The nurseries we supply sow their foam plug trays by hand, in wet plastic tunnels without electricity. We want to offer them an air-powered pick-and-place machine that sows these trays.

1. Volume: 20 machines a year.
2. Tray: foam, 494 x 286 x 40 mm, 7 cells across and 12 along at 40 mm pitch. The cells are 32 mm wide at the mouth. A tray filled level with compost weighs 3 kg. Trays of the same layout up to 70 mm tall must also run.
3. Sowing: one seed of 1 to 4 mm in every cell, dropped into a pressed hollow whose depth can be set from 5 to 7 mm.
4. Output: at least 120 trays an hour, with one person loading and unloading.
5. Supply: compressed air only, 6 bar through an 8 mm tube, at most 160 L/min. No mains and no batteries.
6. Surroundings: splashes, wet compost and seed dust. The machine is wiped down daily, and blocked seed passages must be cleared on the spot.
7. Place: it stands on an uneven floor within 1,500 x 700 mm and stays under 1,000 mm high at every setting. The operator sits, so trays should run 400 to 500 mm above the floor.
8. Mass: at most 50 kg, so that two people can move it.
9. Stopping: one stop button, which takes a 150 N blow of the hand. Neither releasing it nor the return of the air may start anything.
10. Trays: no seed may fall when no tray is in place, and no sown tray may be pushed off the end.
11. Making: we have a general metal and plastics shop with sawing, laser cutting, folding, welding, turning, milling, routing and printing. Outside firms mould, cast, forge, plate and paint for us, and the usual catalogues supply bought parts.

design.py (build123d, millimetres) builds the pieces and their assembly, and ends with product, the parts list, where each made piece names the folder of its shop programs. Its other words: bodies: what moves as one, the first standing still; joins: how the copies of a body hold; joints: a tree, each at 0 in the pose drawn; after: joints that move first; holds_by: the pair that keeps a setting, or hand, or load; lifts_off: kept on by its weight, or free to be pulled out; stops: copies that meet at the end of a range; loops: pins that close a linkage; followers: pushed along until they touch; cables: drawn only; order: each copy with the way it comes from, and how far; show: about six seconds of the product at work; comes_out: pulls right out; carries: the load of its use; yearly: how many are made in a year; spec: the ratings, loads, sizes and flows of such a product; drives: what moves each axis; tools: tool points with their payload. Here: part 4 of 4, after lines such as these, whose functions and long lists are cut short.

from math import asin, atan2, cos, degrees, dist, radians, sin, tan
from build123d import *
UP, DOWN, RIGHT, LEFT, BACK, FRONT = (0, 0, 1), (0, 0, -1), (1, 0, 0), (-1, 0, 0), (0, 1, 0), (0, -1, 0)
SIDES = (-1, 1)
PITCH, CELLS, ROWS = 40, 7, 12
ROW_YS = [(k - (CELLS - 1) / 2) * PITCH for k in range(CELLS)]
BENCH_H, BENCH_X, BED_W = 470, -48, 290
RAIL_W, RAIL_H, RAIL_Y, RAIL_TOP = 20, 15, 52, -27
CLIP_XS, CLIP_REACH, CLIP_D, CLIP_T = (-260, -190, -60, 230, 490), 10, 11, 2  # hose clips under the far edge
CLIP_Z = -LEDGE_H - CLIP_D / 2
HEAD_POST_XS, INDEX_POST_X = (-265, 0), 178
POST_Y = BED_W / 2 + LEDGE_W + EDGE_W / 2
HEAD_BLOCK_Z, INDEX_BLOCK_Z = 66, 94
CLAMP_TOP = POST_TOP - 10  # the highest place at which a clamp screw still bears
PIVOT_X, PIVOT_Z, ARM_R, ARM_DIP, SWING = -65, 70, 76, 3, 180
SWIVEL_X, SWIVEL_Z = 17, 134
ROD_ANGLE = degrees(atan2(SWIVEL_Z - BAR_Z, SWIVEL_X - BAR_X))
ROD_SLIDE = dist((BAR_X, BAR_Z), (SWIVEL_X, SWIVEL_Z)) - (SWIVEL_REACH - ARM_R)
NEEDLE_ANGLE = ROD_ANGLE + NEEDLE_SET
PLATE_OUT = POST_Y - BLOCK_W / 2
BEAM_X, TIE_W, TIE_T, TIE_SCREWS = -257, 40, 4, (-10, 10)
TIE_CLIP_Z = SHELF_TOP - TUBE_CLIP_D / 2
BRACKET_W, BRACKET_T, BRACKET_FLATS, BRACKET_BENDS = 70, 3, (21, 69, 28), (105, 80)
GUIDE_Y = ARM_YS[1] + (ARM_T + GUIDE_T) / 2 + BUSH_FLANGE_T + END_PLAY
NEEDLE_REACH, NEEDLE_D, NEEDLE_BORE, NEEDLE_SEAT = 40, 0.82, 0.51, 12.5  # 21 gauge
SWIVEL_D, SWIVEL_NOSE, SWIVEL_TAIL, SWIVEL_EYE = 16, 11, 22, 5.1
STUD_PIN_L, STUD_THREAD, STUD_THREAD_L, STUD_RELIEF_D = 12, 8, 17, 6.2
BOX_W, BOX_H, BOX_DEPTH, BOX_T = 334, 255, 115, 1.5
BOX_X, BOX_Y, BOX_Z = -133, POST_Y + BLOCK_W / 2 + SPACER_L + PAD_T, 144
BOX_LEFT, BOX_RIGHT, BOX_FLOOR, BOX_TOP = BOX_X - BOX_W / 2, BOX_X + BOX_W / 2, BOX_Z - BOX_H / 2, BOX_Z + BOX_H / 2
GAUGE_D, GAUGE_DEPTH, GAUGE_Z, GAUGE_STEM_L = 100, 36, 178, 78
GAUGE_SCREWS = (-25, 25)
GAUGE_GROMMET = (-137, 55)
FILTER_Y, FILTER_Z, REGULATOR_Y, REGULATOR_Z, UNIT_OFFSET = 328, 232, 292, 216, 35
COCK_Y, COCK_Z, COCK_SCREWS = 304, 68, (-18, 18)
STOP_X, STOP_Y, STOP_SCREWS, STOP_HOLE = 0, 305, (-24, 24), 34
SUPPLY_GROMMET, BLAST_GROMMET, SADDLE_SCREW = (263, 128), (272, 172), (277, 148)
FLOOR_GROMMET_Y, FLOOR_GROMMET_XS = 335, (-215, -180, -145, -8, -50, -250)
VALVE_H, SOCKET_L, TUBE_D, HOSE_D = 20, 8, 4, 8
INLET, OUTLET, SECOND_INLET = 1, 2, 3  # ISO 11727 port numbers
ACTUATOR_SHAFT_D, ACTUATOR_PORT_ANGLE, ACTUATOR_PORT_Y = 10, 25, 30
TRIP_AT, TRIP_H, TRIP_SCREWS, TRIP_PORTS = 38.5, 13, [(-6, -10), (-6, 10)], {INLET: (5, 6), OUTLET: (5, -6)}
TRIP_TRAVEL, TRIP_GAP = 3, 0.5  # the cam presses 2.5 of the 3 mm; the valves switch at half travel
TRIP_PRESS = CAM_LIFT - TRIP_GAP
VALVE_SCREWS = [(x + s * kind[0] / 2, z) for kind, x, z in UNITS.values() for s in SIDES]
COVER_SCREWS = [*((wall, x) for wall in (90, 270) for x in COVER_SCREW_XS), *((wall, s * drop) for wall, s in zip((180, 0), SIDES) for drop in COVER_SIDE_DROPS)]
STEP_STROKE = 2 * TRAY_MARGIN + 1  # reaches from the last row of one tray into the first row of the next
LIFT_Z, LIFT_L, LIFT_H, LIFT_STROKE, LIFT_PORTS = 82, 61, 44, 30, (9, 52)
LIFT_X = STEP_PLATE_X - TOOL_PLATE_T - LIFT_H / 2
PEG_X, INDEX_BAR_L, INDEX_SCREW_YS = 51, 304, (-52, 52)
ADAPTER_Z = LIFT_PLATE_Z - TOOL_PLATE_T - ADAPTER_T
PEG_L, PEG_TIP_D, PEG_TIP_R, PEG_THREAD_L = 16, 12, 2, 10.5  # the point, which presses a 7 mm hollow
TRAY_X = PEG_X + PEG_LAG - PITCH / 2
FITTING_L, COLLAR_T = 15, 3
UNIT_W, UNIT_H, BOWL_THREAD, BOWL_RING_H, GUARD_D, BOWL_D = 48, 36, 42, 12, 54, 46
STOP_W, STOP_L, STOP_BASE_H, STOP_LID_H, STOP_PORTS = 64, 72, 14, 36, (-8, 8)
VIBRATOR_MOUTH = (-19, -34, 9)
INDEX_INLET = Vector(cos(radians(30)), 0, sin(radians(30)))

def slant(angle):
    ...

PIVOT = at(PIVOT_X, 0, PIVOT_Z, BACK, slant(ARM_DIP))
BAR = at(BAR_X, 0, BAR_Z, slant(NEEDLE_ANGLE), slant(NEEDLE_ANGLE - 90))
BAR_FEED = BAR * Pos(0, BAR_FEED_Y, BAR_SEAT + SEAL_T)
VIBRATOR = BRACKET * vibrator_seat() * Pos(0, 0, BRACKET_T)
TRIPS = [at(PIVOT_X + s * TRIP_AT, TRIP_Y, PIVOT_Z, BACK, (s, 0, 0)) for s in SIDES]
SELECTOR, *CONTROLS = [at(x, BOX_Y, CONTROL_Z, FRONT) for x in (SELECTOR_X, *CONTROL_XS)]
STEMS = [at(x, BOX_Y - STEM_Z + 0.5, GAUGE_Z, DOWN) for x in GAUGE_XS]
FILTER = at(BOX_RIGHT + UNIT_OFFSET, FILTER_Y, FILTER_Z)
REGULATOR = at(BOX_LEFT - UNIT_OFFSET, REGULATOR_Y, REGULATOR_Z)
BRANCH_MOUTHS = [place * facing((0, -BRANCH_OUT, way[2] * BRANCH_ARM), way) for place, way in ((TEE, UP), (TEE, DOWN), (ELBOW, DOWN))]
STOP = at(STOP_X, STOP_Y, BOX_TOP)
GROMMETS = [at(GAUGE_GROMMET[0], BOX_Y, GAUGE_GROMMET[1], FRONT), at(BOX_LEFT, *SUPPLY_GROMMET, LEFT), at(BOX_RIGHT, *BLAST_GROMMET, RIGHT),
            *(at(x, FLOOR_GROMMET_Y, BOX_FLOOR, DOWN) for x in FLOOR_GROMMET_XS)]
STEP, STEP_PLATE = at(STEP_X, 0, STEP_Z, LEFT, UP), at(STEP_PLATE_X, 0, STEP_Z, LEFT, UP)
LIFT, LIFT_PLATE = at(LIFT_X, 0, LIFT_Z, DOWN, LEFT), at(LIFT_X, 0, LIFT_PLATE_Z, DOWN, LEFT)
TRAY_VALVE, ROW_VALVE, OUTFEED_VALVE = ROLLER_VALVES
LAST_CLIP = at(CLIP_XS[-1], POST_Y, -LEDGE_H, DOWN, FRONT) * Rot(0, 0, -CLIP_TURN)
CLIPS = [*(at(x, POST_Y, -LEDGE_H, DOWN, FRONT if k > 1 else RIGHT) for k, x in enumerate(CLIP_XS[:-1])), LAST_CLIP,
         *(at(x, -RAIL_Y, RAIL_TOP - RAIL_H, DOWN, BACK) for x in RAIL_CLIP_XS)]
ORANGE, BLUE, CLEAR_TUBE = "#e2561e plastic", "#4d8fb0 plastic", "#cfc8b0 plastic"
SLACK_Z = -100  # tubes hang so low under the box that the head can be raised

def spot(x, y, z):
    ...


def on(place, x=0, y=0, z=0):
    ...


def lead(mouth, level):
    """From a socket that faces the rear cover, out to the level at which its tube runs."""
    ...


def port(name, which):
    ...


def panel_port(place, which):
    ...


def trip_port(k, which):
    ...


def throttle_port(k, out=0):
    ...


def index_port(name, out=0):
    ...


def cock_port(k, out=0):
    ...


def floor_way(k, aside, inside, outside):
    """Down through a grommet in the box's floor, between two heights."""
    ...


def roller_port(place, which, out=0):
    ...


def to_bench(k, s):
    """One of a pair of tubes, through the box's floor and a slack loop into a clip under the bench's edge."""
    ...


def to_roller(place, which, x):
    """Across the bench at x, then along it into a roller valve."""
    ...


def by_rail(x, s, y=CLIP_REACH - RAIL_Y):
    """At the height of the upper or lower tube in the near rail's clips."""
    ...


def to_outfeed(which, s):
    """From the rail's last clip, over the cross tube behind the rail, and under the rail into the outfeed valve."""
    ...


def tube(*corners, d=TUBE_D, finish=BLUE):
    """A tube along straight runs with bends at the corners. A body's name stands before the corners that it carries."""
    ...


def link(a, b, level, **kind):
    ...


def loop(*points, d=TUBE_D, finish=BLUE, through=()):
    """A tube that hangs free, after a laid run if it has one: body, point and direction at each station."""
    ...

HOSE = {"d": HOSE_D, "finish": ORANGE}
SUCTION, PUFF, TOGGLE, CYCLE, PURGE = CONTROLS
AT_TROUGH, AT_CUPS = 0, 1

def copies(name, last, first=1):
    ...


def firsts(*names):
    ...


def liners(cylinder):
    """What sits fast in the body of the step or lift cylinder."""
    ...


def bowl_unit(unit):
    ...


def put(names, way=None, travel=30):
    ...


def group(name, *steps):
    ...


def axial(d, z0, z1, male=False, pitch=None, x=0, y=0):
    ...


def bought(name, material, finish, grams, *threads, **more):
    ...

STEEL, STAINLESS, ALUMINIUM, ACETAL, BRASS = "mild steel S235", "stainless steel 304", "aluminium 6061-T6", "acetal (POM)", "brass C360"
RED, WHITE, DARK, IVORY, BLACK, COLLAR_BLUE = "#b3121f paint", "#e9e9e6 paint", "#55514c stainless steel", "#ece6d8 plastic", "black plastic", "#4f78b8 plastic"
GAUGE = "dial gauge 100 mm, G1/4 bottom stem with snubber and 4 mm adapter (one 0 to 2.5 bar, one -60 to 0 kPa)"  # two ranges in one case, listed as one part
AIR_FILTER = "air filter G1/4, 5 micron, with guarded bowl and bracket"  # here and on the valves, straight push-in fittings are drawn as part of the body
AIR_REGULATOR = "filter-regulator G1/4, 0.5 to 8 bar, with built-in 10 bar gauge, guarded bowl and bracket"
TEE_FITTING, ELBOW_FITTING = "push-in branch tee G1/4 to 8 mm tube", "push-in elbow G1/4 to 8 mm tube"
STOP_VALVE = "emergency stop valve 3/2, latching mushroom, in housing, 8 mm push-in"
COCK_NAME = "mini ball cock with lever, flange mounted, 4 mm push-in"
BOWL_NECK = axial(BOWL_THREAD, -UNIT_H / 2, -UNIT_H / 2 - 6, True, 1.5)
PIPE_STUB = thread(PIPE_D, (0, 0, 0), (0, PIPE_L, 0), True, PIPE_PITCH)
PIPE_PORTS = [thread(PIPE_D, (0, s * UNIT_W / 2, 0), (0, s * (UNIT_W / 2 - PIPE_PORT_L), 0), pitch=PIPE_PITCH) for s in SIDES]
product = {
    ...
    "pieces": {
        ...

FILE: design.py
        "Gauge case": bought(GAUGE, "steel DC01", "#1c1d20 paint", 220, *(axial(4, 0, 7, x=x) for x in GAUGE_SCREWS)),
        "Gauge dial": bought(GAUGE, ALUMINIUM, "#d3e0e8 paint", 9),
        "Gauge pointer": bought(GAUGE, ALUMINIUM, "black paint", 0.5),
        "Gauge glass": bought(GAUGE, "glass", "clear", 25),
        "Gauge stem": bought(GAUGE, BRASS, "brass", 50),
        "Filter head": bought(AIR_FILTER, "aluminium A380", "#26262a paint", 170, BOWL_NECK, PIPE_PORTS[0]),
        "Regulator head": bought(AIR_REGULATOR, "aluminium A380", "#26262a paint", 240, BOWL_NECK, PIPE_PORTS[1]),
        **{f"{unit} {part}": bought(name, *kind) for unit, name in (("Filter", AIR_FILTER), ("Regulator", AIR_REGULATOR)) for part, *kind in (
            ("ring", ALUMINIUM, "steel", 45, axial(BOWL_THREAD, 0, -7, pitch=1.5), axial(GUARD_D, -BOWL_RING_H, -7, pitch=1.5)),
            ("guard", "PA6", "#b4b0a4 plastic", 40, axial(GUARD_D, 0, 5, True, 1.5)), ("bowl", "PC", "#55554f plastic", 30), ("latch", ACETAL, "#d3203c plastic", 1))},
        "Filter tee": bought(TEE_FITTING, BRASS, BLACK, 20, PIPE_STUB),
        "Tee collar": bought(TEE_FITTING, ACETAL, COLLAR_BLUE, 0.5),
        "Regulator elbow": bought(ELBOW_FITTING, BRASS, BLACK, 17, PIPE_STUB),  # tee and elbow: a plastic body on a brass stem
        "Elbow collar": bought(ELBOW_FITTING, ACETAL, COLLAR_BLUE, 0.5),
        "Vibrator cock": bought(COCK_NAME, BRASS, "brass", 90, *(axial(4, -BOX_T, -BOX_T - 11, x=x) for x in COCK_SCREWS)),
        "Cock lever": bought("push-on lever for mini ball cock", "PA6", "#c01828 plastic", 2),
        "Stop valve base": bought(STOP_VALVE, "ABS", "#ddd2b0 plastic", 90, *(axial(4, 0, 11, y=y) for y in STOP_SCREWS)),
        "Stop valve case": bought(STOP_VALVE, "ABS", "#d9c21e plastic", 45),
        "Stop button": bought(STOP_VALVE, "ABS", "#c8161d plastic", 20),
    },
    "bodies": {
        "bench": ["Ledge-1"],
        "head": [*copies("Clamp block", 2), *copies("Box block", 2), *copies("Clamp screw", 2), *copies("Clamp screw", 6, 5), *copies("Block screw", 4), *copies("Block screw", 12, 9),
                 *bowl_unit("Filter"), *bowl_unit("Regulator"),
                 *firsts("Rear tie", "Deck", "Deck cleat", "Stop cleat", "Cup bar", "Trough beam", "Trough", "Vibrator bracket", "Vibrator", "Swivel stud", "Stud nut", "Control box", "Rear cover", "Valve plate",
                         "Actuator case", "Trip plate", "Start valve", "Distributor", "Swing valve", "Vacuum valve", "Blast valve", "Shuttle valve", "Venturi", "Reservoir", "Main valve", "Main valve ring",
                         "Main valve lever", "Toggle valve", "Toggle plate", "Cycle button", "Purge button", "Filter tee", "Regulator elbow", "Elbow collar",
                         "Vibrator cock", "Cock lever", "Stop valve base", "Stop valve case", "Stop button", "Tie saddle", "Saddle screw", "Saddle nut", "Corner brace"),
                 *(copy for name in ("Side plate", "Shelf", "Bearing housing", "Bearing outer ring", "Tie pin", "Cup bar screw", "Trough end", "Bracket bolt", "Bracket washer", "Bracket nut",
                                     "Vibrator screw", "Box spacer", "Spacer pad", "Box washer", "Box screw", "Trip plate screw", "Trip valve", "Panel regulator",
                                     "Button bezel", "Gauge case", "Gauge dial", "Gauge pointer", "Gauge glass", "Gauge stem", "Tee collar", "Swing stop", "Swing buffer", "Swing stop nut",
                                     "Cock screw", "Stop valve screw", "Throttle stem", "Throttle elbow", "Tube clip", "Tube clip screw") for copy in copies(name, 2)),
                 *(copy for name in ("Tie screw", "Deck screw", "Deck washer", "Isolator", "Isolator nut", "Trough screw", "Trough washer", "Trough nut", "Trip valve screw",
                                     "Gauge screw", "Wall screw", "Wall nut") for copy in copies(name, 4)),
                 *copies("Cup", CELLS), *copies("Grommet", len(GROMMETS)), *copies("Valve screw", len(VALVE_SCREWS)), *copies("Panel nut", 3), *copies("Delay valve", 3),
                 *copies("Actuator screw", 3), *copies("Cover screw", len(COVER_SCREWS))],
        "arms": [*firsts("Pivot shaft", "Shaft key", "Shaft hub", "Coupling disc", "Actuator hub", "Actuator key", "Actuator vane", "Trip cam", "Cam screw"),
                 *(copy for name in ("Arm", "Arm screw", "Arm pin", "Arm bush", "Coupling screw", "Bearing inner ring") for copy in copies(name, 2))],
        "nozzles": [*firsts("Nozzle bar", "Hose fitting", "Fitting collar", "Guide block", "Guide screw", "Guide rod", "Rod nut", "Rod sleeve", "Rod knob"),
                    "Fitting seal-1", *copies("Plug seal", 2), *copies("Bar plug", 2), *copies("Adapter seal", CELLS), *copies("Luer adapter", CELLS), *copies("Needle", CELLS)],
        "swivel": ["Swivel-1"],
        "trough plunger": ["Trip plunger-1"],
        "cup plunger": ["Trip plunger-2"],
        "indexer": [*firsts("Crossbar", "Step cylinder", "Index valves"), *copies("Crossbar tab", 2), *copies("Index block", 2), *copies("Clamp screw", 4, 3), *copies("Block screw", 8, 5),
                    *liners("Step"), *copies("Port plug", 2), *copies("Step screw", 4), *copies("Index valve screw", 2), *copies("Throttle stem", 4, 3), *copies("Throttle elbow", 4, 3)],
        "step slide": [*firsts("Step rods", "Step plate", "Lift cylinder", "Step piston seal"), *liners("Lift"),
                       *copies("Lift screw", 4), *copies("Step plate screw", 2), *copies("Throttle stem", 6, 5), *copies("Throttle elbow", 6, 5)],
        "peg bar": [*firsts("Lift rods", "Lift plate", "Adapter plate", "Index bar"), "Lift piston seal-1", *copies("Adapter screw", 4), *copies("Index bar plug", 2), *copies("Index bar washer", 2),
                    *copies("Index bar screw", 2), *copies("Adapter corner screw", 2), *copies("Index bar nut", CELLS + 2), *copies("Peg", CELLS), *copies("Peg stud", CELLS)],
        "tray": ["Plug tray-1"],
    },
    "joins": [
        # TIG welds on the stainless bench, the trough and the posts; MIG on the side plates and the crossbar.
        # The screws of the arms, coupling, cam, guide block, vibrator and indexer, and the peg studs, are set with thread locker, which has no join
        *([f"Ledge-{k}", f"Edge tube-{k}", "weld"] for k in (1, 2)),
        *([f"Leg-{k}", other, "weld"] for k in range(1, 5)
          for other in (f"Ledge-{2 - k % 2}", f"Long brace-{2 - k % 2}", f"{('Foot bar', 'Leg plate')[k % 2]}-{(k + 1) // 2}", *(copies("Cross tube", 2) if k < 3 else copies("Cross tube", 4, 3)))),
        *([f"Rail-{k}", f"Cross tube-{n}", "weld"] for k in (1, 2) for n in (1, 3)),
        *([f"Rail-{k}", "End stop-1", "weld"] for k in (1, 2)),
        *([f"Post-{k}", f"Post foot-{k}", "weld"] for k in range(1, 7)),
        *([f"Side plate-{k}", f"Shelf-{k}", "weld"] for k in (1, 2)),
        *([f"Crossbar tab-{k}", "Crossbar-1", "weld"] for k in (1, 2)),
        *([f"Trough end-{k}", "Trough-1", "weld"] for k in (1, 2)),
        *([f"{plug}-{k}", f"{host}-{2 - k % 2}", "press"] for plug, host in (("Ledge plug", "Ledge"), ("Edge plug", "Edge tube"), ("Rail plug", "Rail")) for k in range(1, 5)),
        *([f"Index bar plug-{k}", "Index bar-1", "press"] for k in (1, 2)),
        *([nut, "Index bar-1", "crimp"] for nut in copies("Index bar nut", CELLS + 2)),
        *([f"Rivet nut-{k}", f"Edge tube-{2 - k % 2}", "crimp"] for k in range(1, 13)),
        *([nut, "Edge tube-2", "crimp"] for nut in copies("Clip nut", len(CLIP_XS))),
        *([nut, "Rail-1", "crimp"] for nut in (*copies("Rail nut", 2), *copies("Rail nut", 6, 5), *copies("Clip nut", len(CLIPS), len(CLIP_XS) + 1))),
        *([nut, "Rail-2", "crimp"] for nut in copies("Rail nut", 4, 3)),
        *(join for k in (1, 2) for join in ([f"Arm pin-{k}", f"Arm-{k}", "press"], [f"Tie pin-{k}", f"Shelf-{k}", "press"])),
        ["Shaft hub-1", "Pivot shaft-1", "clamp"],
        ["Actuator hub-1", "Actuator vane-1", "clamp"],
        *(join for k in (1, 2) for join in ([f"Bearing housing-{k}", f"Side plate-{k}", "press"],
                                            [f"Bearing inner ring-{k}", "Pivot shaft-1", "press"], [f"Arm bush-{k}", f"Arm-{k}", "press"])),
        *(join for k in range(1, CELLS + 1) for join in ([f"Cup-{k}", "Cup bar-1", "press"], [f"Needle-{k}", f"Luer adapter-{k}", "press"])),
        *([f"{a}-{k}", f"{b}-{k}", how] for k in (1, 2) for a, b, how in (("Gauge glass", "Gauge case", "crimp"), ("Gauge pointer", "Gauge case", "press"))),
        *([f"{unit} latch-1", f"{unit} guard-1", "press"] for unit in ("Filter", "Regulator")),
        *([bush, f"{unit} cylinder-1", "press"] for unit in ("Step", "Lift") for bush in copies(f"{unit} guide bush", 2)),
        *([f"Swing buffer-{k}", f"Swing stop-{k}", "glue"] for k in (1, 2)),  # bonded on as sold
        ["Rod sleeve-1", "Guide rod-1", "press"],
        ["Cock lever-1", "Vibrator cock-1", "press"],
    ],
    "joints": [
        # Both heights start from the setting for a 40 mm tray; for lower trays or deeper hollows the blocks slide further down
        {"name": "head height", "type": "slide", "on": "bench", "moves": "head", "at": spot(0, -POST_Y, HEAD_BLOCK_Z), "axis": UP, "range": [0, CLAMP_TOP - HEAD_BLOCK_Z],
         "comes_out": True, "holds_by": ["Clamp screw-2", "Post-2"]},
        {"name": "swing", "type": "hinge", "on": "head", "moves": "arms", "at": on(PIVOT), "axis": BACK, "range": [0, SWING]},
        {"name": "nozzle roll", "type": "hinge", "on": "arms", "moves": "nozzles", "at": on(BAR), "axis": BACK},
        {"name": "rod slide", "type": "slide", "on": "nozzles", "moves": "swivel", "at": spot(SWIVEL_X, GUIDE_Y, SWIVEL_Z), "axis": slant(ROD_ANGLE), "range": [-ROD_SLIDE - 1, 1]},
        {"name": "trough trip", "type": "slide", "on": "head", "moves": "trough plunger", "at": on(TRIPS[0], z=TRIP_H / 2), "axis": RIGHT, "range": [TRIP_PRESS - TRIP_TRAVEL, TRIP_PRESS]},
        {"name": "cup trip", "type": "slide", "on": "head", "moves": "cup plunger", "at": on(TRIPS[1], z=TRIP_H / 2), "axis": RIGHT, "range": [0, TRIP_TRAVEL]},
        # As drawn the pegs press 7 mm hollows. Set 2 mm higher they press 5 mm, and the rod's knob still clears the crossbar by 3.6 mm.
        # The rest of the range is for taller trays, for which the head is first raised by as much.
        {"name": "indexer height", "type": "slide", "on": "bench", "moves": "indexer", "at": spot(INDEX_POST_X, -POST_Y, INDEX_BLOCK_Z), "axis": UP, "range": [0, CLAMP_TOP - INDEX_BLOCK_Z],
         "after": {"head height": CLAMP_TOP - INDEX_BLOCK_Z}, "comes_out": True, "holds_by": ["Clamp screw-3", "Post-3"]},
        {"name": "step", "type": "slide", "on": "indexer", "moves": "step slide", "at": on(STEP), "axis": RIGHT, "range": [0, STEP_STROKE], "after": {"lift": LIFT_STROKE}},
        {"name": "lift", "type": "slide", "on": "step slide", "moves": "peg bar", "at": on(LIFT), "axis": UP, "range": [0, LIFT_STROKE]},
        {"name": "tray feed", "type": "slide", "on": "bench", "moves": "tray", "at": spot(TRAY_X, 0, RAIL_TOP), "axis": LEFT, "range": [-7 * PITCH, 11 * PITCH],
         "lifts_off": True, "comes_out": True, "after": {"lift": LIFT_STROKE}},
    ],
    "loops": [{"between": ["swivel", "head"], "at": spot(SWIVEL_X, GUIDE_Y + SWIVEL_TAIL - STUD_PIN_L / 2, SWIVEL_Z), "axis": BACK}],
    "followers": [{"joint": "trough trip", "between": ["Trip plunger-1", "Trip cam-1"], "toward": 1}, {"joint": "cup trip", "between": ["Trip plunger-2", "Trip cam-1"], "toward": -1}],
    "stops": [
        # The bolts are drawn at the vane's full swing; screwed up, they set the needles' depth in the trough and in the cups
        *({"joint": "swing", "at": end, "between": ["Arm-2", stop]} for end, stop in zip((0, SWING), copies("Swing buffer", 2))),
        {"joint": "step", "at": 0, "between": ["Step rods-1", "Step cylinder-1"]},
        {"joint": "step", "at": STEP_STROKE, "between": ["Step rods-1", "Step end cover-1"]},
        {"joint": "lift", "at": 0, "between": ["Lift rods-1", "Lift cylinder-1"]},
        {"joint": "lift", "at": LIFT_STROKE, "between": ["Lift rods-1", "Lift end cover-1"]},
    ],
    # Rated at 5 bar, peak at 6 bar; the cylinders on their weaker, inward stroke
    "drives": [
        {"joint": "swing", "by": ["Actuator case-1", "Actuator vane-1"], "rated": 3, "peak": 3.6, "speed": 360},
        {"joint": "step", "by": ["Step cylinder-1", "Step rods-1"], "rated": 118, "peak": 141, "speed": 150},
        {"joint": "lift", "by": ["Lift cylinder-1", "Lift rods-1"], "rated": 118, "peak": 141, "speed": 150},
    ],
    # The needles lift one row of seed. The pegs push two filled trays along and never lift them
    "tools": [{"on": "Needle-4", "at": on(BAR, z=-NEEDLE_REACH), "payload_kg": 0.001}, {"on": "Peg-4", "at": spot(PEG_X, 0, ADAPTER_Z - RAIL_H - PEG_L), "payload_kg": 6}],

    # There is no electric rail. Air: 6 bar, 140 L/min > filter-regulator, 5 bar > stop valve > main valve > start valve > distributor.
    # The stop or the main valve makes the start valve drop out and vent all drives. It stays out until the white cycle button, fed from its live side,
    # is held for 2 s: it then fills the drives slowly, opens fully, and holds itself on from its own outlet.
    # Swing: distributor 8 > swing valve > two throttles > actuator. Outlet B swings to the cups, A back to the trough.
    # Step and lift: 8 mm hose > index valves > four throttles. Outlet B pilots the pegs up, then back; unpiloted they go down, at 1.5 bar, then forward, and rest there.
    # "Lift down" feeds the lift cylinder's upper port, over the piston; "lift up" feeds its lower port, on the rod's side.
    # Suction, only with a tray under the cups: distributor 2 > second tray valve > suction regulator, to 2 bar > venturi.
    # Vacuum, 1 to 12 kPa in use and 35 at most: nozzle bar > tee > filter > vacuum valve > venturi and gauge. Vacuum and blast valves have no exhaust.
    # Eject puff, 0.3 bar in use and to 2 bar for purging: distributor 3 > puff regulator > reservoir > gauge, blast valve > tee, while the vacuum valve shuts off the venturi.
    # Vibrator: distributor 4 > cock > vibrator.
    # Cycle: distributor 5 > outfeed valve > first tray valve, or the cycle button; > toggle > trough trip valve > pick delay > swing valve.
    # Drop: distributor 6 > cup trip valve > release delay, which waits until the needles stand in the cups; it, or 1 > purge button, > shuttle valve > vacuum and blast valves.
    # Return: release delay > drop delay > swing valve. With swings of 0.55 s and delays of 0.5, 0.2 and 0.3 s a row takes 2.1 s. Distributor 7 is plugged.
    # Trays run end to end, 12 cycles each: the pegs travel 15 mm idle in a cell, and 1 mm in a tray's first row. With the last row on the pegs the cycle waits for the next tray,
    # and it waits while a sown tray lies at the end of the bed. The cycle button sows the last two rows of a batch.
    # A batch's first tray is pushed up to the resting pegs. They land on a cell wall with 8 N each, which the foam bears, and slide into the first row like a pawl.
    "cables": [
        tube(on(REGULATOR, y=UNIT_W / 2 + SOCKET_L), on(REGULATOR, y=70), on(REGULATOR, -70, 70, 40), on(REGULATOR, -100, 0, 10), on(REGULATOR, -48, 0, -50), on(REGULATOR, -30, 15, -125),
             on(REGULATOR, 15, 70, -220), "bench", spot(BOX_LEFT, 380, HOSE_D / 2 - BENCH_H), spot(BOX_X, 380, HOSE_D / 2 - BENCH_H), d=HOSE_D, finish=CLEAR_TUBE),
        tube(on(BRANCH_MOUTHS[2], z=COLLAR_T), on(BRANCH_MOUTHS[2], z=28), spot(BOX_LEFT - UNIT_OFFSET, *SUPPLY_GROMMET), spot(BOX_LEFT + 30, *SUPPLY_GROMMET),
             spot(BOX_LEFT + 30, 352, SUPPLY_GROMMET[1]), spot(-70, 352, 195), on(STOP, y=STOP_PORTS[1], z=-56), on(STOP, y=STOP_PORTS[1], z=-SOCKET_L), **HOSE),
        tube(on(STOP, y=STOP_PORTS[0], z=-SOCKET_L), on(STOP, y=STOP_PORTS[0], z=-40), *lead(panel_port(SELECTOR, INLET), 355)[::-1], **HOSE),
        link(panel_port(SELECTOR, OUTLET), port("start", "P"), 319, **HOSE),
        link(port("start", "A"), port("distributor", "in"), 328, **HOSE),
        link(port("distributor", 8), port("swing", "P"), 313),
        link(port("swing", "A"), throttle_port(0), 322),
        link(port("swing", "B"), throttle_port(1), 316),
        *(tube(*lead(source, level), *to_bench(1, s), *to_roller(ROW_VALVE, which, FLOOR_GROMMET_XS[1] + s * TUBE_D / 2))
          for source, level, which, s in ((port("distributor", 2), 316, INLET, -1), (panel_port(SUCTION, INLET), 298, OUTLET, 1))),
        link(panel_port(SUCTION, OUTLET), port("venturi", "P"), 298),
        link(port("venturi", "V"), port("vacuum", "venturi"), 334, **HOSE),
        tube(*lead(port("vacuum", "filter"), 316), spot(-4, FLOOR_GROMMET_Y, 80), *floor_way(3, 0, 26, -16), spot(FLOOR_GROMMET_XS[3], 396, -16), spot(FLOOR_GROMMET_XS[3], 396, FILTER_Z),
             on(FILTER, y=396 - FILTER_Y), on(FILTER, y=UNIT_W / 2 + SOCKET_L), **HOSE),
        loop(("head", on(BRANCH_MOUTHS[0], z=COLLAR_T), UP), ("head", spot(44, 248, 312), (-0.35, -0.6, 0.7)), ("head", spot(-4, 158, 312), (-0.42, -0.58, -0.7)),
             ("nozzles", on(BAR_FEED, z=FITTING_L + COLLAR_T), Vector(slant(NEEDLE_ANGLE)) * -1), **HOSE),
        link(port("distributor", 3), panel_port(PUFF, INLET), 304),
        link(panel_port(PUFF, OUTLET), port("reservoir", "in"), 313),
        link(port("reservoir", "out"), port("blast", "P"), 331),
        tube(*lead(port("blast", "A"), 331), *lead(spot(2, *BLAST_GROMMET), 331)[::-1], spot(BOX_RIGHT + UNIT_OFFSET, *BLAST_GROMMET),
             on(BRANCH_MOUTHS[1], z=9), on(BRANCH_MOUTHS[1], z=COLLAR_T), **HOSE),
        *(tube(*lead(source, level), spot(GAUGE_GROMMET[0] + s * 2.2, level, GAUGE_GROMMET[1]), spot(GAUGE_GROMMET[0] + s * 2.2, BOX_Y - 19, GAUGE_GROMMET[1]),
               on(stem, z=GAUGE_STEM_L + 13), on(stem, z=GAUGE_STEM_L))
          for source, level, stem, s in zip((port("reservoir", "gauge"), port("venturi", "gauge")), (298, 298), STEMS, SIDES)),
        tube(*lead(port("distributor", 4), 355), spot(27, 335, SADDLE_SCREW[1] - 6), spot(27, 266, SADDLE_SCREW[1] - 6), spot(-7, 285, 108), cock_port(0, 15.5), cock_port(0)),
        tube(cock_port(1), cock_port(1, 15.5), spot(-7, 312, 30), *floor_way(0, 0, 36, -14), spot(FLOOR_GROMMET_XS[0], 262, -14), spot(FLOOR_GROMMET_XS[0], 228, 14),
             spot(BEAM_X, PLATE_OUT, 18), spot(BEAM_X, BED_W / 2, TIE_CLIP_Z), *(spot(x, -52, z) for x, z in ((BEAM_X, TIE_CLIP_Z), (-290, TIE_CLIP_Z), (-290, 92))),
             on(VIBRATOR * Pos(VIBRATOR_MOUTH), y=-18), on(VIBRATOR, *VIBRATOR_MOUTH), finish=CLEAR_TUBE),
        tube(*lead(port("distributor", 5), 298), *to_bench(5, -1), by_rail(FLOOR_GROMMET_XS[5] - TUBE_D / 2, -1, 130), by_rail(FLOOR_GROMMET_XS[5] - TUBE_D / 2, -1), *to_outfeed(INLET, -1)),
        tube("bench", roller_port(TRAY_VALVE, INLET), roller_port(TRAY_VALVE, INLET, 30), by_rail(-40, 1), *to_outfeed(OUTLET, 1)),
        tube(*lead(panel_port(TOGGLE, INLET), 337), *to_bench(5, 1), by_rail(FLOOR_GROMMET_XS[5] + TUBE_D / 2, -1, 130), by_rail(FLOOR_GROMMET_XS[5] + TUBE_D / 2, -1), by_rail(-40, -1),
             roller_port(TRAY_VALVE, OUTLET, 30), roller_port(TRAY_VALVE, OUTLET)),
        link(port("start", "live"), panel_port(CYCLE, INLET), 355),
        link(panel_port(CYCLE, OUTLET), port("start", "pilot"), 343),
        link(port("start", "through"), panel_port(TOGGLE, SECOND_INLET), 298),
        link(panel_port(TOGGLE, OUTLET), trip_port(AT_TROUGH, INLET), 337),
        link(trip_port(AT_TROUGH, OUTLET), port("pick delay", "in"), 346),
        link(port("pick delay", "out"), port("swing", "to cups"), 319),
        link(port("distributor", 6), trip_port(AT_CUPS, INLET), 343),
        link(trip_port(AT_CUPS, OUTLET), port("release delay", "in"), 343),
        link(port("release delay", "out"), port("shuttle", "trip"), 301),
        link(port("shuttle", "through"), port("drop delay", "in"), 304),
        link(port("drop delay", "out"), port("swing", "to trough"), 298),
        link(port("distributor", 1), panel_port(PURGE, INLET), 343),
        link(panel_port(PURGE, OUTLET), port("shuttle", "button"), 316),
        link(port("shuttle", 1), port("vacuum", "pilot"), 325),
        link(port("shuttle", 2), port("blast", "pilot"), 301),
        loop(("bench", spot(605, 210, 60), (0, -0.7, 0.7)), ("indexer", spot(457, 58, 151), (-1, 0, 0.45)), ("indexer", spot(325, 58, 181), LEFT), ("indexer", index_port("supply"), -INDEX_INLET),
             **tube(*lead(port("distributor", "indexer"), 349), *floor_way(2, 0, 60, SLACK_Z), "bench", spot(FLOOR_GROMMET_XS[2], 255, SLACK_Z),
                    *(spot(x, POST_Y - CLIP_REACH, CLIP_Z) for x in (-110, 380)), *(on(LAST_CLIP, CLIP_REACH, y, CLIP_D / 2) for y in (35, -55)), **HOSE)),
        tube(*lead(port("swing", "B2"), 307), *floor_way(4, 0, 36, SLACK_Z), spot(30, 262, SLACK_Z), spot(120, 228, 14),
             "indexer", spot(152, 185, 40), spot(152, 140, 103), index_port("pilot", 22), index_port("pilot"), finish=CLEAR_TUBE),
        loop(("indexer", index_port("step out"), UP), ("indexer", spot(224, 34, 142), (1, -1, 0)), ("indexer", throttle_port(3), FRONT)),
        loop(("indexer", index_port("step back"), UP), ("indexer", spot(192, 35, 142), (-0.3, -1, 0)), ("indexer", throttle_port(2), FRONT)),
        loop(("indexer", index_port("lift down"), LEFT), ("step slide", spot(LIFT_X + 7, 60, 148), (-1, 0, 0)), ("step slide", throttle_port(5, 40), FRONT), ("step slide", throttle_port(5), FRONT)),
        loop(("indexer", index_port("lift up"), LEFT), ("step slide", spot(LIFT_X + 11, 64, 130), (-1, 0, 0)), ("step slide", throttle_port(4, 40), FRONT), ("step slide", throttle_port(4), FRONT)),
    ],
    "order": [
        put("Ledge-1"), put("Edge tube-1", FRONT), put(["Leg-1", "Leg-3"], DOWN), put("Long brace-1", FRONT), put(copies("Cross tube", 4), BACK), put(["Leg-2", "Leg-4"], BACK),
        put("Long brace-2", BACK), put("Ledge-2", UP), put("Edge tube-2", BACK), put([*copies("Leg plate", 2), *copies("Foot bar", 2)], DOWN), put(copies("Rail", 2), UP), put("End stop-1", LEFT),
        *(put(copies(plug, last, last - 1), way) for plug in ("Ledge plug", "Edge plug", "Rail plug") for last, way in ((2, LEFT), (4, RIGHT))),
        put(copies("Rivet nut", 12), UP), put([*copies("Rail nut", 6), *copies("Clip nut", len(CLIPS))], DOWN), put(copies("Hose clip", len(CLIPS)), DOWN), put(copies("Clip screw", len(CLIPS)), DOWN),
        *(step for k in range(1, 5) for step in (group(f"foot {k}", put([f"Foot pad-{k}", f"Foot stem-{k}"]), put(f"Foot nut-{k}", UP, 60)), put(f"@foot {k}", DOWN, 50))),
        put([*copies("Tray valve", 2), "Outfeed valve-1"], DOWN), put(copies("Tray valve screw", 6), DOWN),
        *(step for k in range(1, 7) for step in (group(f"post {k}", put(f"Post foot-{k}"), put(f"Post-{k}", UP)), put(f"@post {k}", UP))),
        put(copies("Foot washer", 12), UP), put(copies("Foot bolt", 12), UP), put("Plug tray-1", UP, 200),  # the foot bolts are tightened once head and indexer are on

        group("nozzle bar", put("Nozzle bar-1"), *(put(copies(name, CELLS), slant(NEEDLE_ANGLE + 180)) for name in ("Adapter seal", "Luer adapter", "Needle")),
              put("Fitting seal-1", slant(NEEDLE_ANGLE)), put(firsts("Hose fitting", "Fitting collar"), slant(NEEDLE_ANGLE))),
        group("near arm", put("Arm-1"), put("Arm bush-1", FRONT)),
        group("far arm", put("Arm-2"), put("Arm bush-2", BACK)),
        group("swing", put("@nozzle bar"), put("@near arm", FRONT), put("@far arm", BACK), put("Guide block-1", BACK),
              *(put(f"{name}-{k}", way) for k, way in ((1, FRONT), (2, BACK)) for name in ("Plug seal", "Bar plug")), put("Guide screw-1", slant(ROD_ANGLE + 90)),
              put("Pivot shaft-1", BACK, 400), put(copies("Arm pin", 2), slant(90 + ARM_DIP)), put(copies("Arm screw", 2), slant(ARM_DIP)),
              put(["Bearing inner ring-1", "Bearing outer ring-1"], FRONT), put(["Bearing inner ring-2", "Bearing outer ring-2"], BACK, 50)),
        group("near side", put("Side plate-1"), put("Shelf-1", BACK), put("Bearing housing-1", FRONT), put(copies("Clamp block", 2), FRONT), put(copies("Block screw", 4), BACK)),
        group("far side", put("Side plate-2"), put("Shelf-2", FRONT), put("Bearing housing-2", BACK), put(copies("Box block", 2), BACK), put(copies("Block screw", 12, 9), FRONT)),
        group("trough pan", put("Trough-1"), put("Trough end-1", FRONT), put("Trough end-2", BACK)),
        group("trough", put("Trough beam-1"), put("Vibrator bracket-1", UP), put(copies("Bracket washer", 2), DOWN), put(copies("Bracket bolt", 2), DOWN, 45), put(copies("Bracket nut", 2), UP, 12),
              put("Vibrator-1", FRONT, 90), put(copies("Vibrator screw", 2), slant(BRACKET_BENDS[0] - 90)), put("@trough pan", RIGHT), put(copies("Trough screw", 4), RIGHT, 45),
              put(copies("Trough washer", 4), LEFT), put(copies("Trough nut", 4), LEFT), put(copies("Isolator", 4), DOWN), put("Rear tie-1", DOWN), put(copies("Isolator nut", 4), DOWN),
              put(copies("Tube clip", 2), DOWN), put(copies("Tube clip screw", 2), DOWN)),
        *(group(f"stop {k}", put([f"Swing stop-{k}", f"Swing buffer-{k}"]), put(f"Swing stop nut-{k}", DOWN)) for k in (1, 2)),
        group("cups", put("Cup bar-1"), put(copies("Cup", CELLS), UP, 40)),
        group("deck", put("Deck-1"), put(firsts("Deck cleat", "Stop cleat"), UP), put("@stop 1", UP), put("@stop 2", UP)),
        group("head", put("@near side"), put("@trough", BACK), put("Tie pin-1", UP), put(["Tie screw-1", "Tie screw-3"], UP),
              {"put": ["@swing"], "path": [[0, 13, 0], [0, 0, 100]]}, put("@far side", BACK, 70), put("Tie pin-2", UP), put(["Tie screw-2", "Tie screw-4"], UP),
              put("@deck", RIGHT, 190), put(copies("Deck washer", 4), UP), put(copies("Deck screw", 4), UP),
              put("@cups", RIGHT), put(copies("Cup bar screw", 2), UP),
              put("Shaft key-1", slant(180 + ARM_DIP)), put("Shaft hub-1", BACK), put("Coupling screw-1", slant(90 + ARM_DIP)), put("Coupling disc-1", BACK)),
        put("@head", UP, 150), put(["Clamp screw-1", "Clamp screw-5"], LEFT), put(["Clamp screw-2", "Clamp screw-6"], RIGHT),

        group("actuator", put(firsts("Actuator case", "Actuator vane")),
              *(put([f"Throttle stem-{k}", f"Throttle elbow-{k}"], slant(90 - s * ACTUATOR_PORT_ANGLE)) for k, s in zip((1, 2), SIDES)),
              put("Trip plate-1", BACK), put(copies("Trip plate screw", 2), BACK), put("Trip cam-1", BACK), put("Cam screw-1", slant(90 + ARM_DIP)),
              *(put([f"Trip valve-{k}", f"Trip plunger-{k}"], way) for k, way in ((1, LEFT), (2, RIGHT))), put(copies("Trip valve screw", 4), BACK)),
        group("box", put("Control box-1"), put(firsts("Stop valve base", "Stop valve case", "Stop button"), UP), put("Corner brace-1", DOWN), put(copies("Stop valve screw", 2), DOWN),
              put("Valve plate-1", BACK, 130), put("Grommet-1", FRONT), put("Grommet-2", LEFT), put("Grommet-3", RIGHT), put(copies("Grommet", len(GROMMETS), 4), DOWN),
              put("Vibrator cock-1", LEFT), put(copies("Cock screw", 2), RIGHT), put("Cock lever-1", RIGHT), put("Saddle screw-1", RIGHT), put("Tie saddle-1", LEFT), put("Saddle nut-1", LEFT),
              put("Swivel stud-1", FRONT), put("Stud nut-1", BACK), put("Swivel-1", FRONT), put("@actuator", BACK, 150), put(copies("Actuator screw", 3), FRONT),
              put("Actuator key-1", slant(90 + ARM_DIP)), put("Actuator hub-1", FRONT), put("Coupling screw-2", slant(180 + ARM_DIP)),
              *(put([f"{name}-{k}" for name in ("Gauge case", "Gauge dial", "Gauge pointer", "Gauge glass", "Gauge stem")], FRONT) for k in (1, 2)), put(copies("Gauge screw", 4), BACK),
              put(bowl_unit("Filter"), RIGHT), put(bowl_unit("Regulator"), LEFT),
              put(copies("Wall screw", 2), RIGHT, 14), put(copies("Wall screw", 4, 3), LEFT, 14), put(copies("Wall nut", 2), LEFT), put(copies("Wall nut", 4, 3), RIGHT),
              put(["Filter tee-1", *copies("Tee collar", 2)], FRONT), put(firsts("Regulator elbow", "Elbow collar"), FRONT),
              put([*firsts("Main valve", "Toggle valve", "Cycle button", "Purge button"), *copies("Panel regulator", 2)], BACK, 150), put("Toggle plate-1", FRONT, 40),
              put(["Main valve ring-1", *copies("Panel nut", 3), *copies("Button bezel", 2)], FRONT, 40), put("Main valve lever-1", FRONT),
              put([*firsts("Start valve", "Distributor", "Swing valve", "Vacuum valve", "Blast valve", "Shuttle valve", "Venturi", "Reservoir"), *copies("Delay valve", 3)], BACK, 120),
              put(copies("Valve screw", len(VALVE_SCREWS)), BACK)),
        put(copies("Box spacer", 2), BACK), put(copies("Spacer pad", 2), BACK), put("@box", BACK, 110), put(copies("Box washer", 2), BACK), put(copies("Box screw", 2), BACK, 50),
        put("Rod nut-1", UP), put("Guide rod-1", slant(ROD_ANGLE), 190), put("Rod sleeve-1", slant(ROD_ANGLE), 50), put("Rod knob-1", slant(ROD_ANGLE)),
        put("Rear cover-1", BACK), put(copies("Cover screw", 2), DOWN), put(copies("Cover screw", 4, 3), UP), put(copies("Cover screw", 6, 5), LEFT), put(copies("Cover screw", 8, 7), RIGHT),

        group("peg bar", put("Index bar-1"), put(copies("Index bar nut", CELLS), DOWN), put(copies("Index bar nut", CELLS + 2, CELLS + 1), UP),
              put("Index bar plug-1", FRONT), put("Index bar plug-2", BACK), put(copies("Peg stud", CELLS), DOWN), put(copies("Peg", CELLS), DOWN)),
        group("lift", put([*firsts("Lift cylinder", "Lift rods", "Lift plate"), "Lift piston seal-1", *liners("Lift")]),
              put("Adapter plate-1", DOWN), put(copies("Adapter screw", 4), DOWN), put("@peg bar", DOWN),
              put(copies("Index bar washer", 2), UP), put([*copies("Index bar screw", 2), *copies("Adapter corner screw", 2)], UP)),
        group("indexer", put("Crossbar-1"), put("Crossbar tab-1", FRONT), put("Crossbar tab-2", BACK), put("Index block-1", FRONT), put("Index block-2", BACK),
              put(copies("Block screw", 6, 5), BACK), put(copies("Block screw", 8, 7), FRONT),
              put([*firsts("Step cylinder", "Step rods", "Step plate", "Step piston seal"), *liners("Step"), *copies("Port plug", 2)], UP),
              put(copies("Step screw", 4), DOWN), put("Index valves-1", UP), put(copies("Index valve screw", 2), DOWN),
              put(copies("Step plate screw", 2), UP), put("@lift", LEFT), put(copies("Lift screw", 4), LEFT, 60),
              *(put([f"Throttle stem-{k}", f"Throttle elbow-{k}"], way) for k, way in ((3, UP), (4, UP), (5, LEFT), (6, LEFT)))),
        put("@indexer", UP, 170), put(copies("Clamp screw", 4, 3), LEFT),
    ],
    "show": [move for row in (1, 2) for move in (
        {"move": {"lift": LIFT_STROKE, "swing": 45}, "seconds": 0.45}, {"move": {"step": STEP_STROKE, "swing": SWING}, "seconds": 0.9}, {"move": {"swing": SWING}, "seconds": 0.4},
        {"move": {"lift": 0, "swing": SWING - 45}, "seconds": 0.45}, {"move": {"step": PITCH, "swing": 100}, "seconds": 0.25},
        {"move": {"step": 0, "tray feed": row * PITCH, "swing": 0}, "seconds": 0.65})],
    "carries": [{"on": copies("Rail", 2), "newtons": 60}],
    "spec": {"grams": 46000,
             # The cylinders stalled at 6 bar, and a hand on the stop button
             "loads": [{"on": "Index bar-1", "newtons": 188, "way": UP}, {"on": "Index bar-1", "newtons": 188, "way": RIGHT}, {"on": "Stop button-1", "newtons": 150, "way": DOWN}],
             "flows": [{"of": "air", "bar": 1, "in": on(BAR_FEED, z=FITTING_L - 2), "out": on(BAR, y=y, z=1 - NEEDLE_REACH), "bore": 0.5} for y in (ROW_YS[0], ROW_YS[-1])]},
}
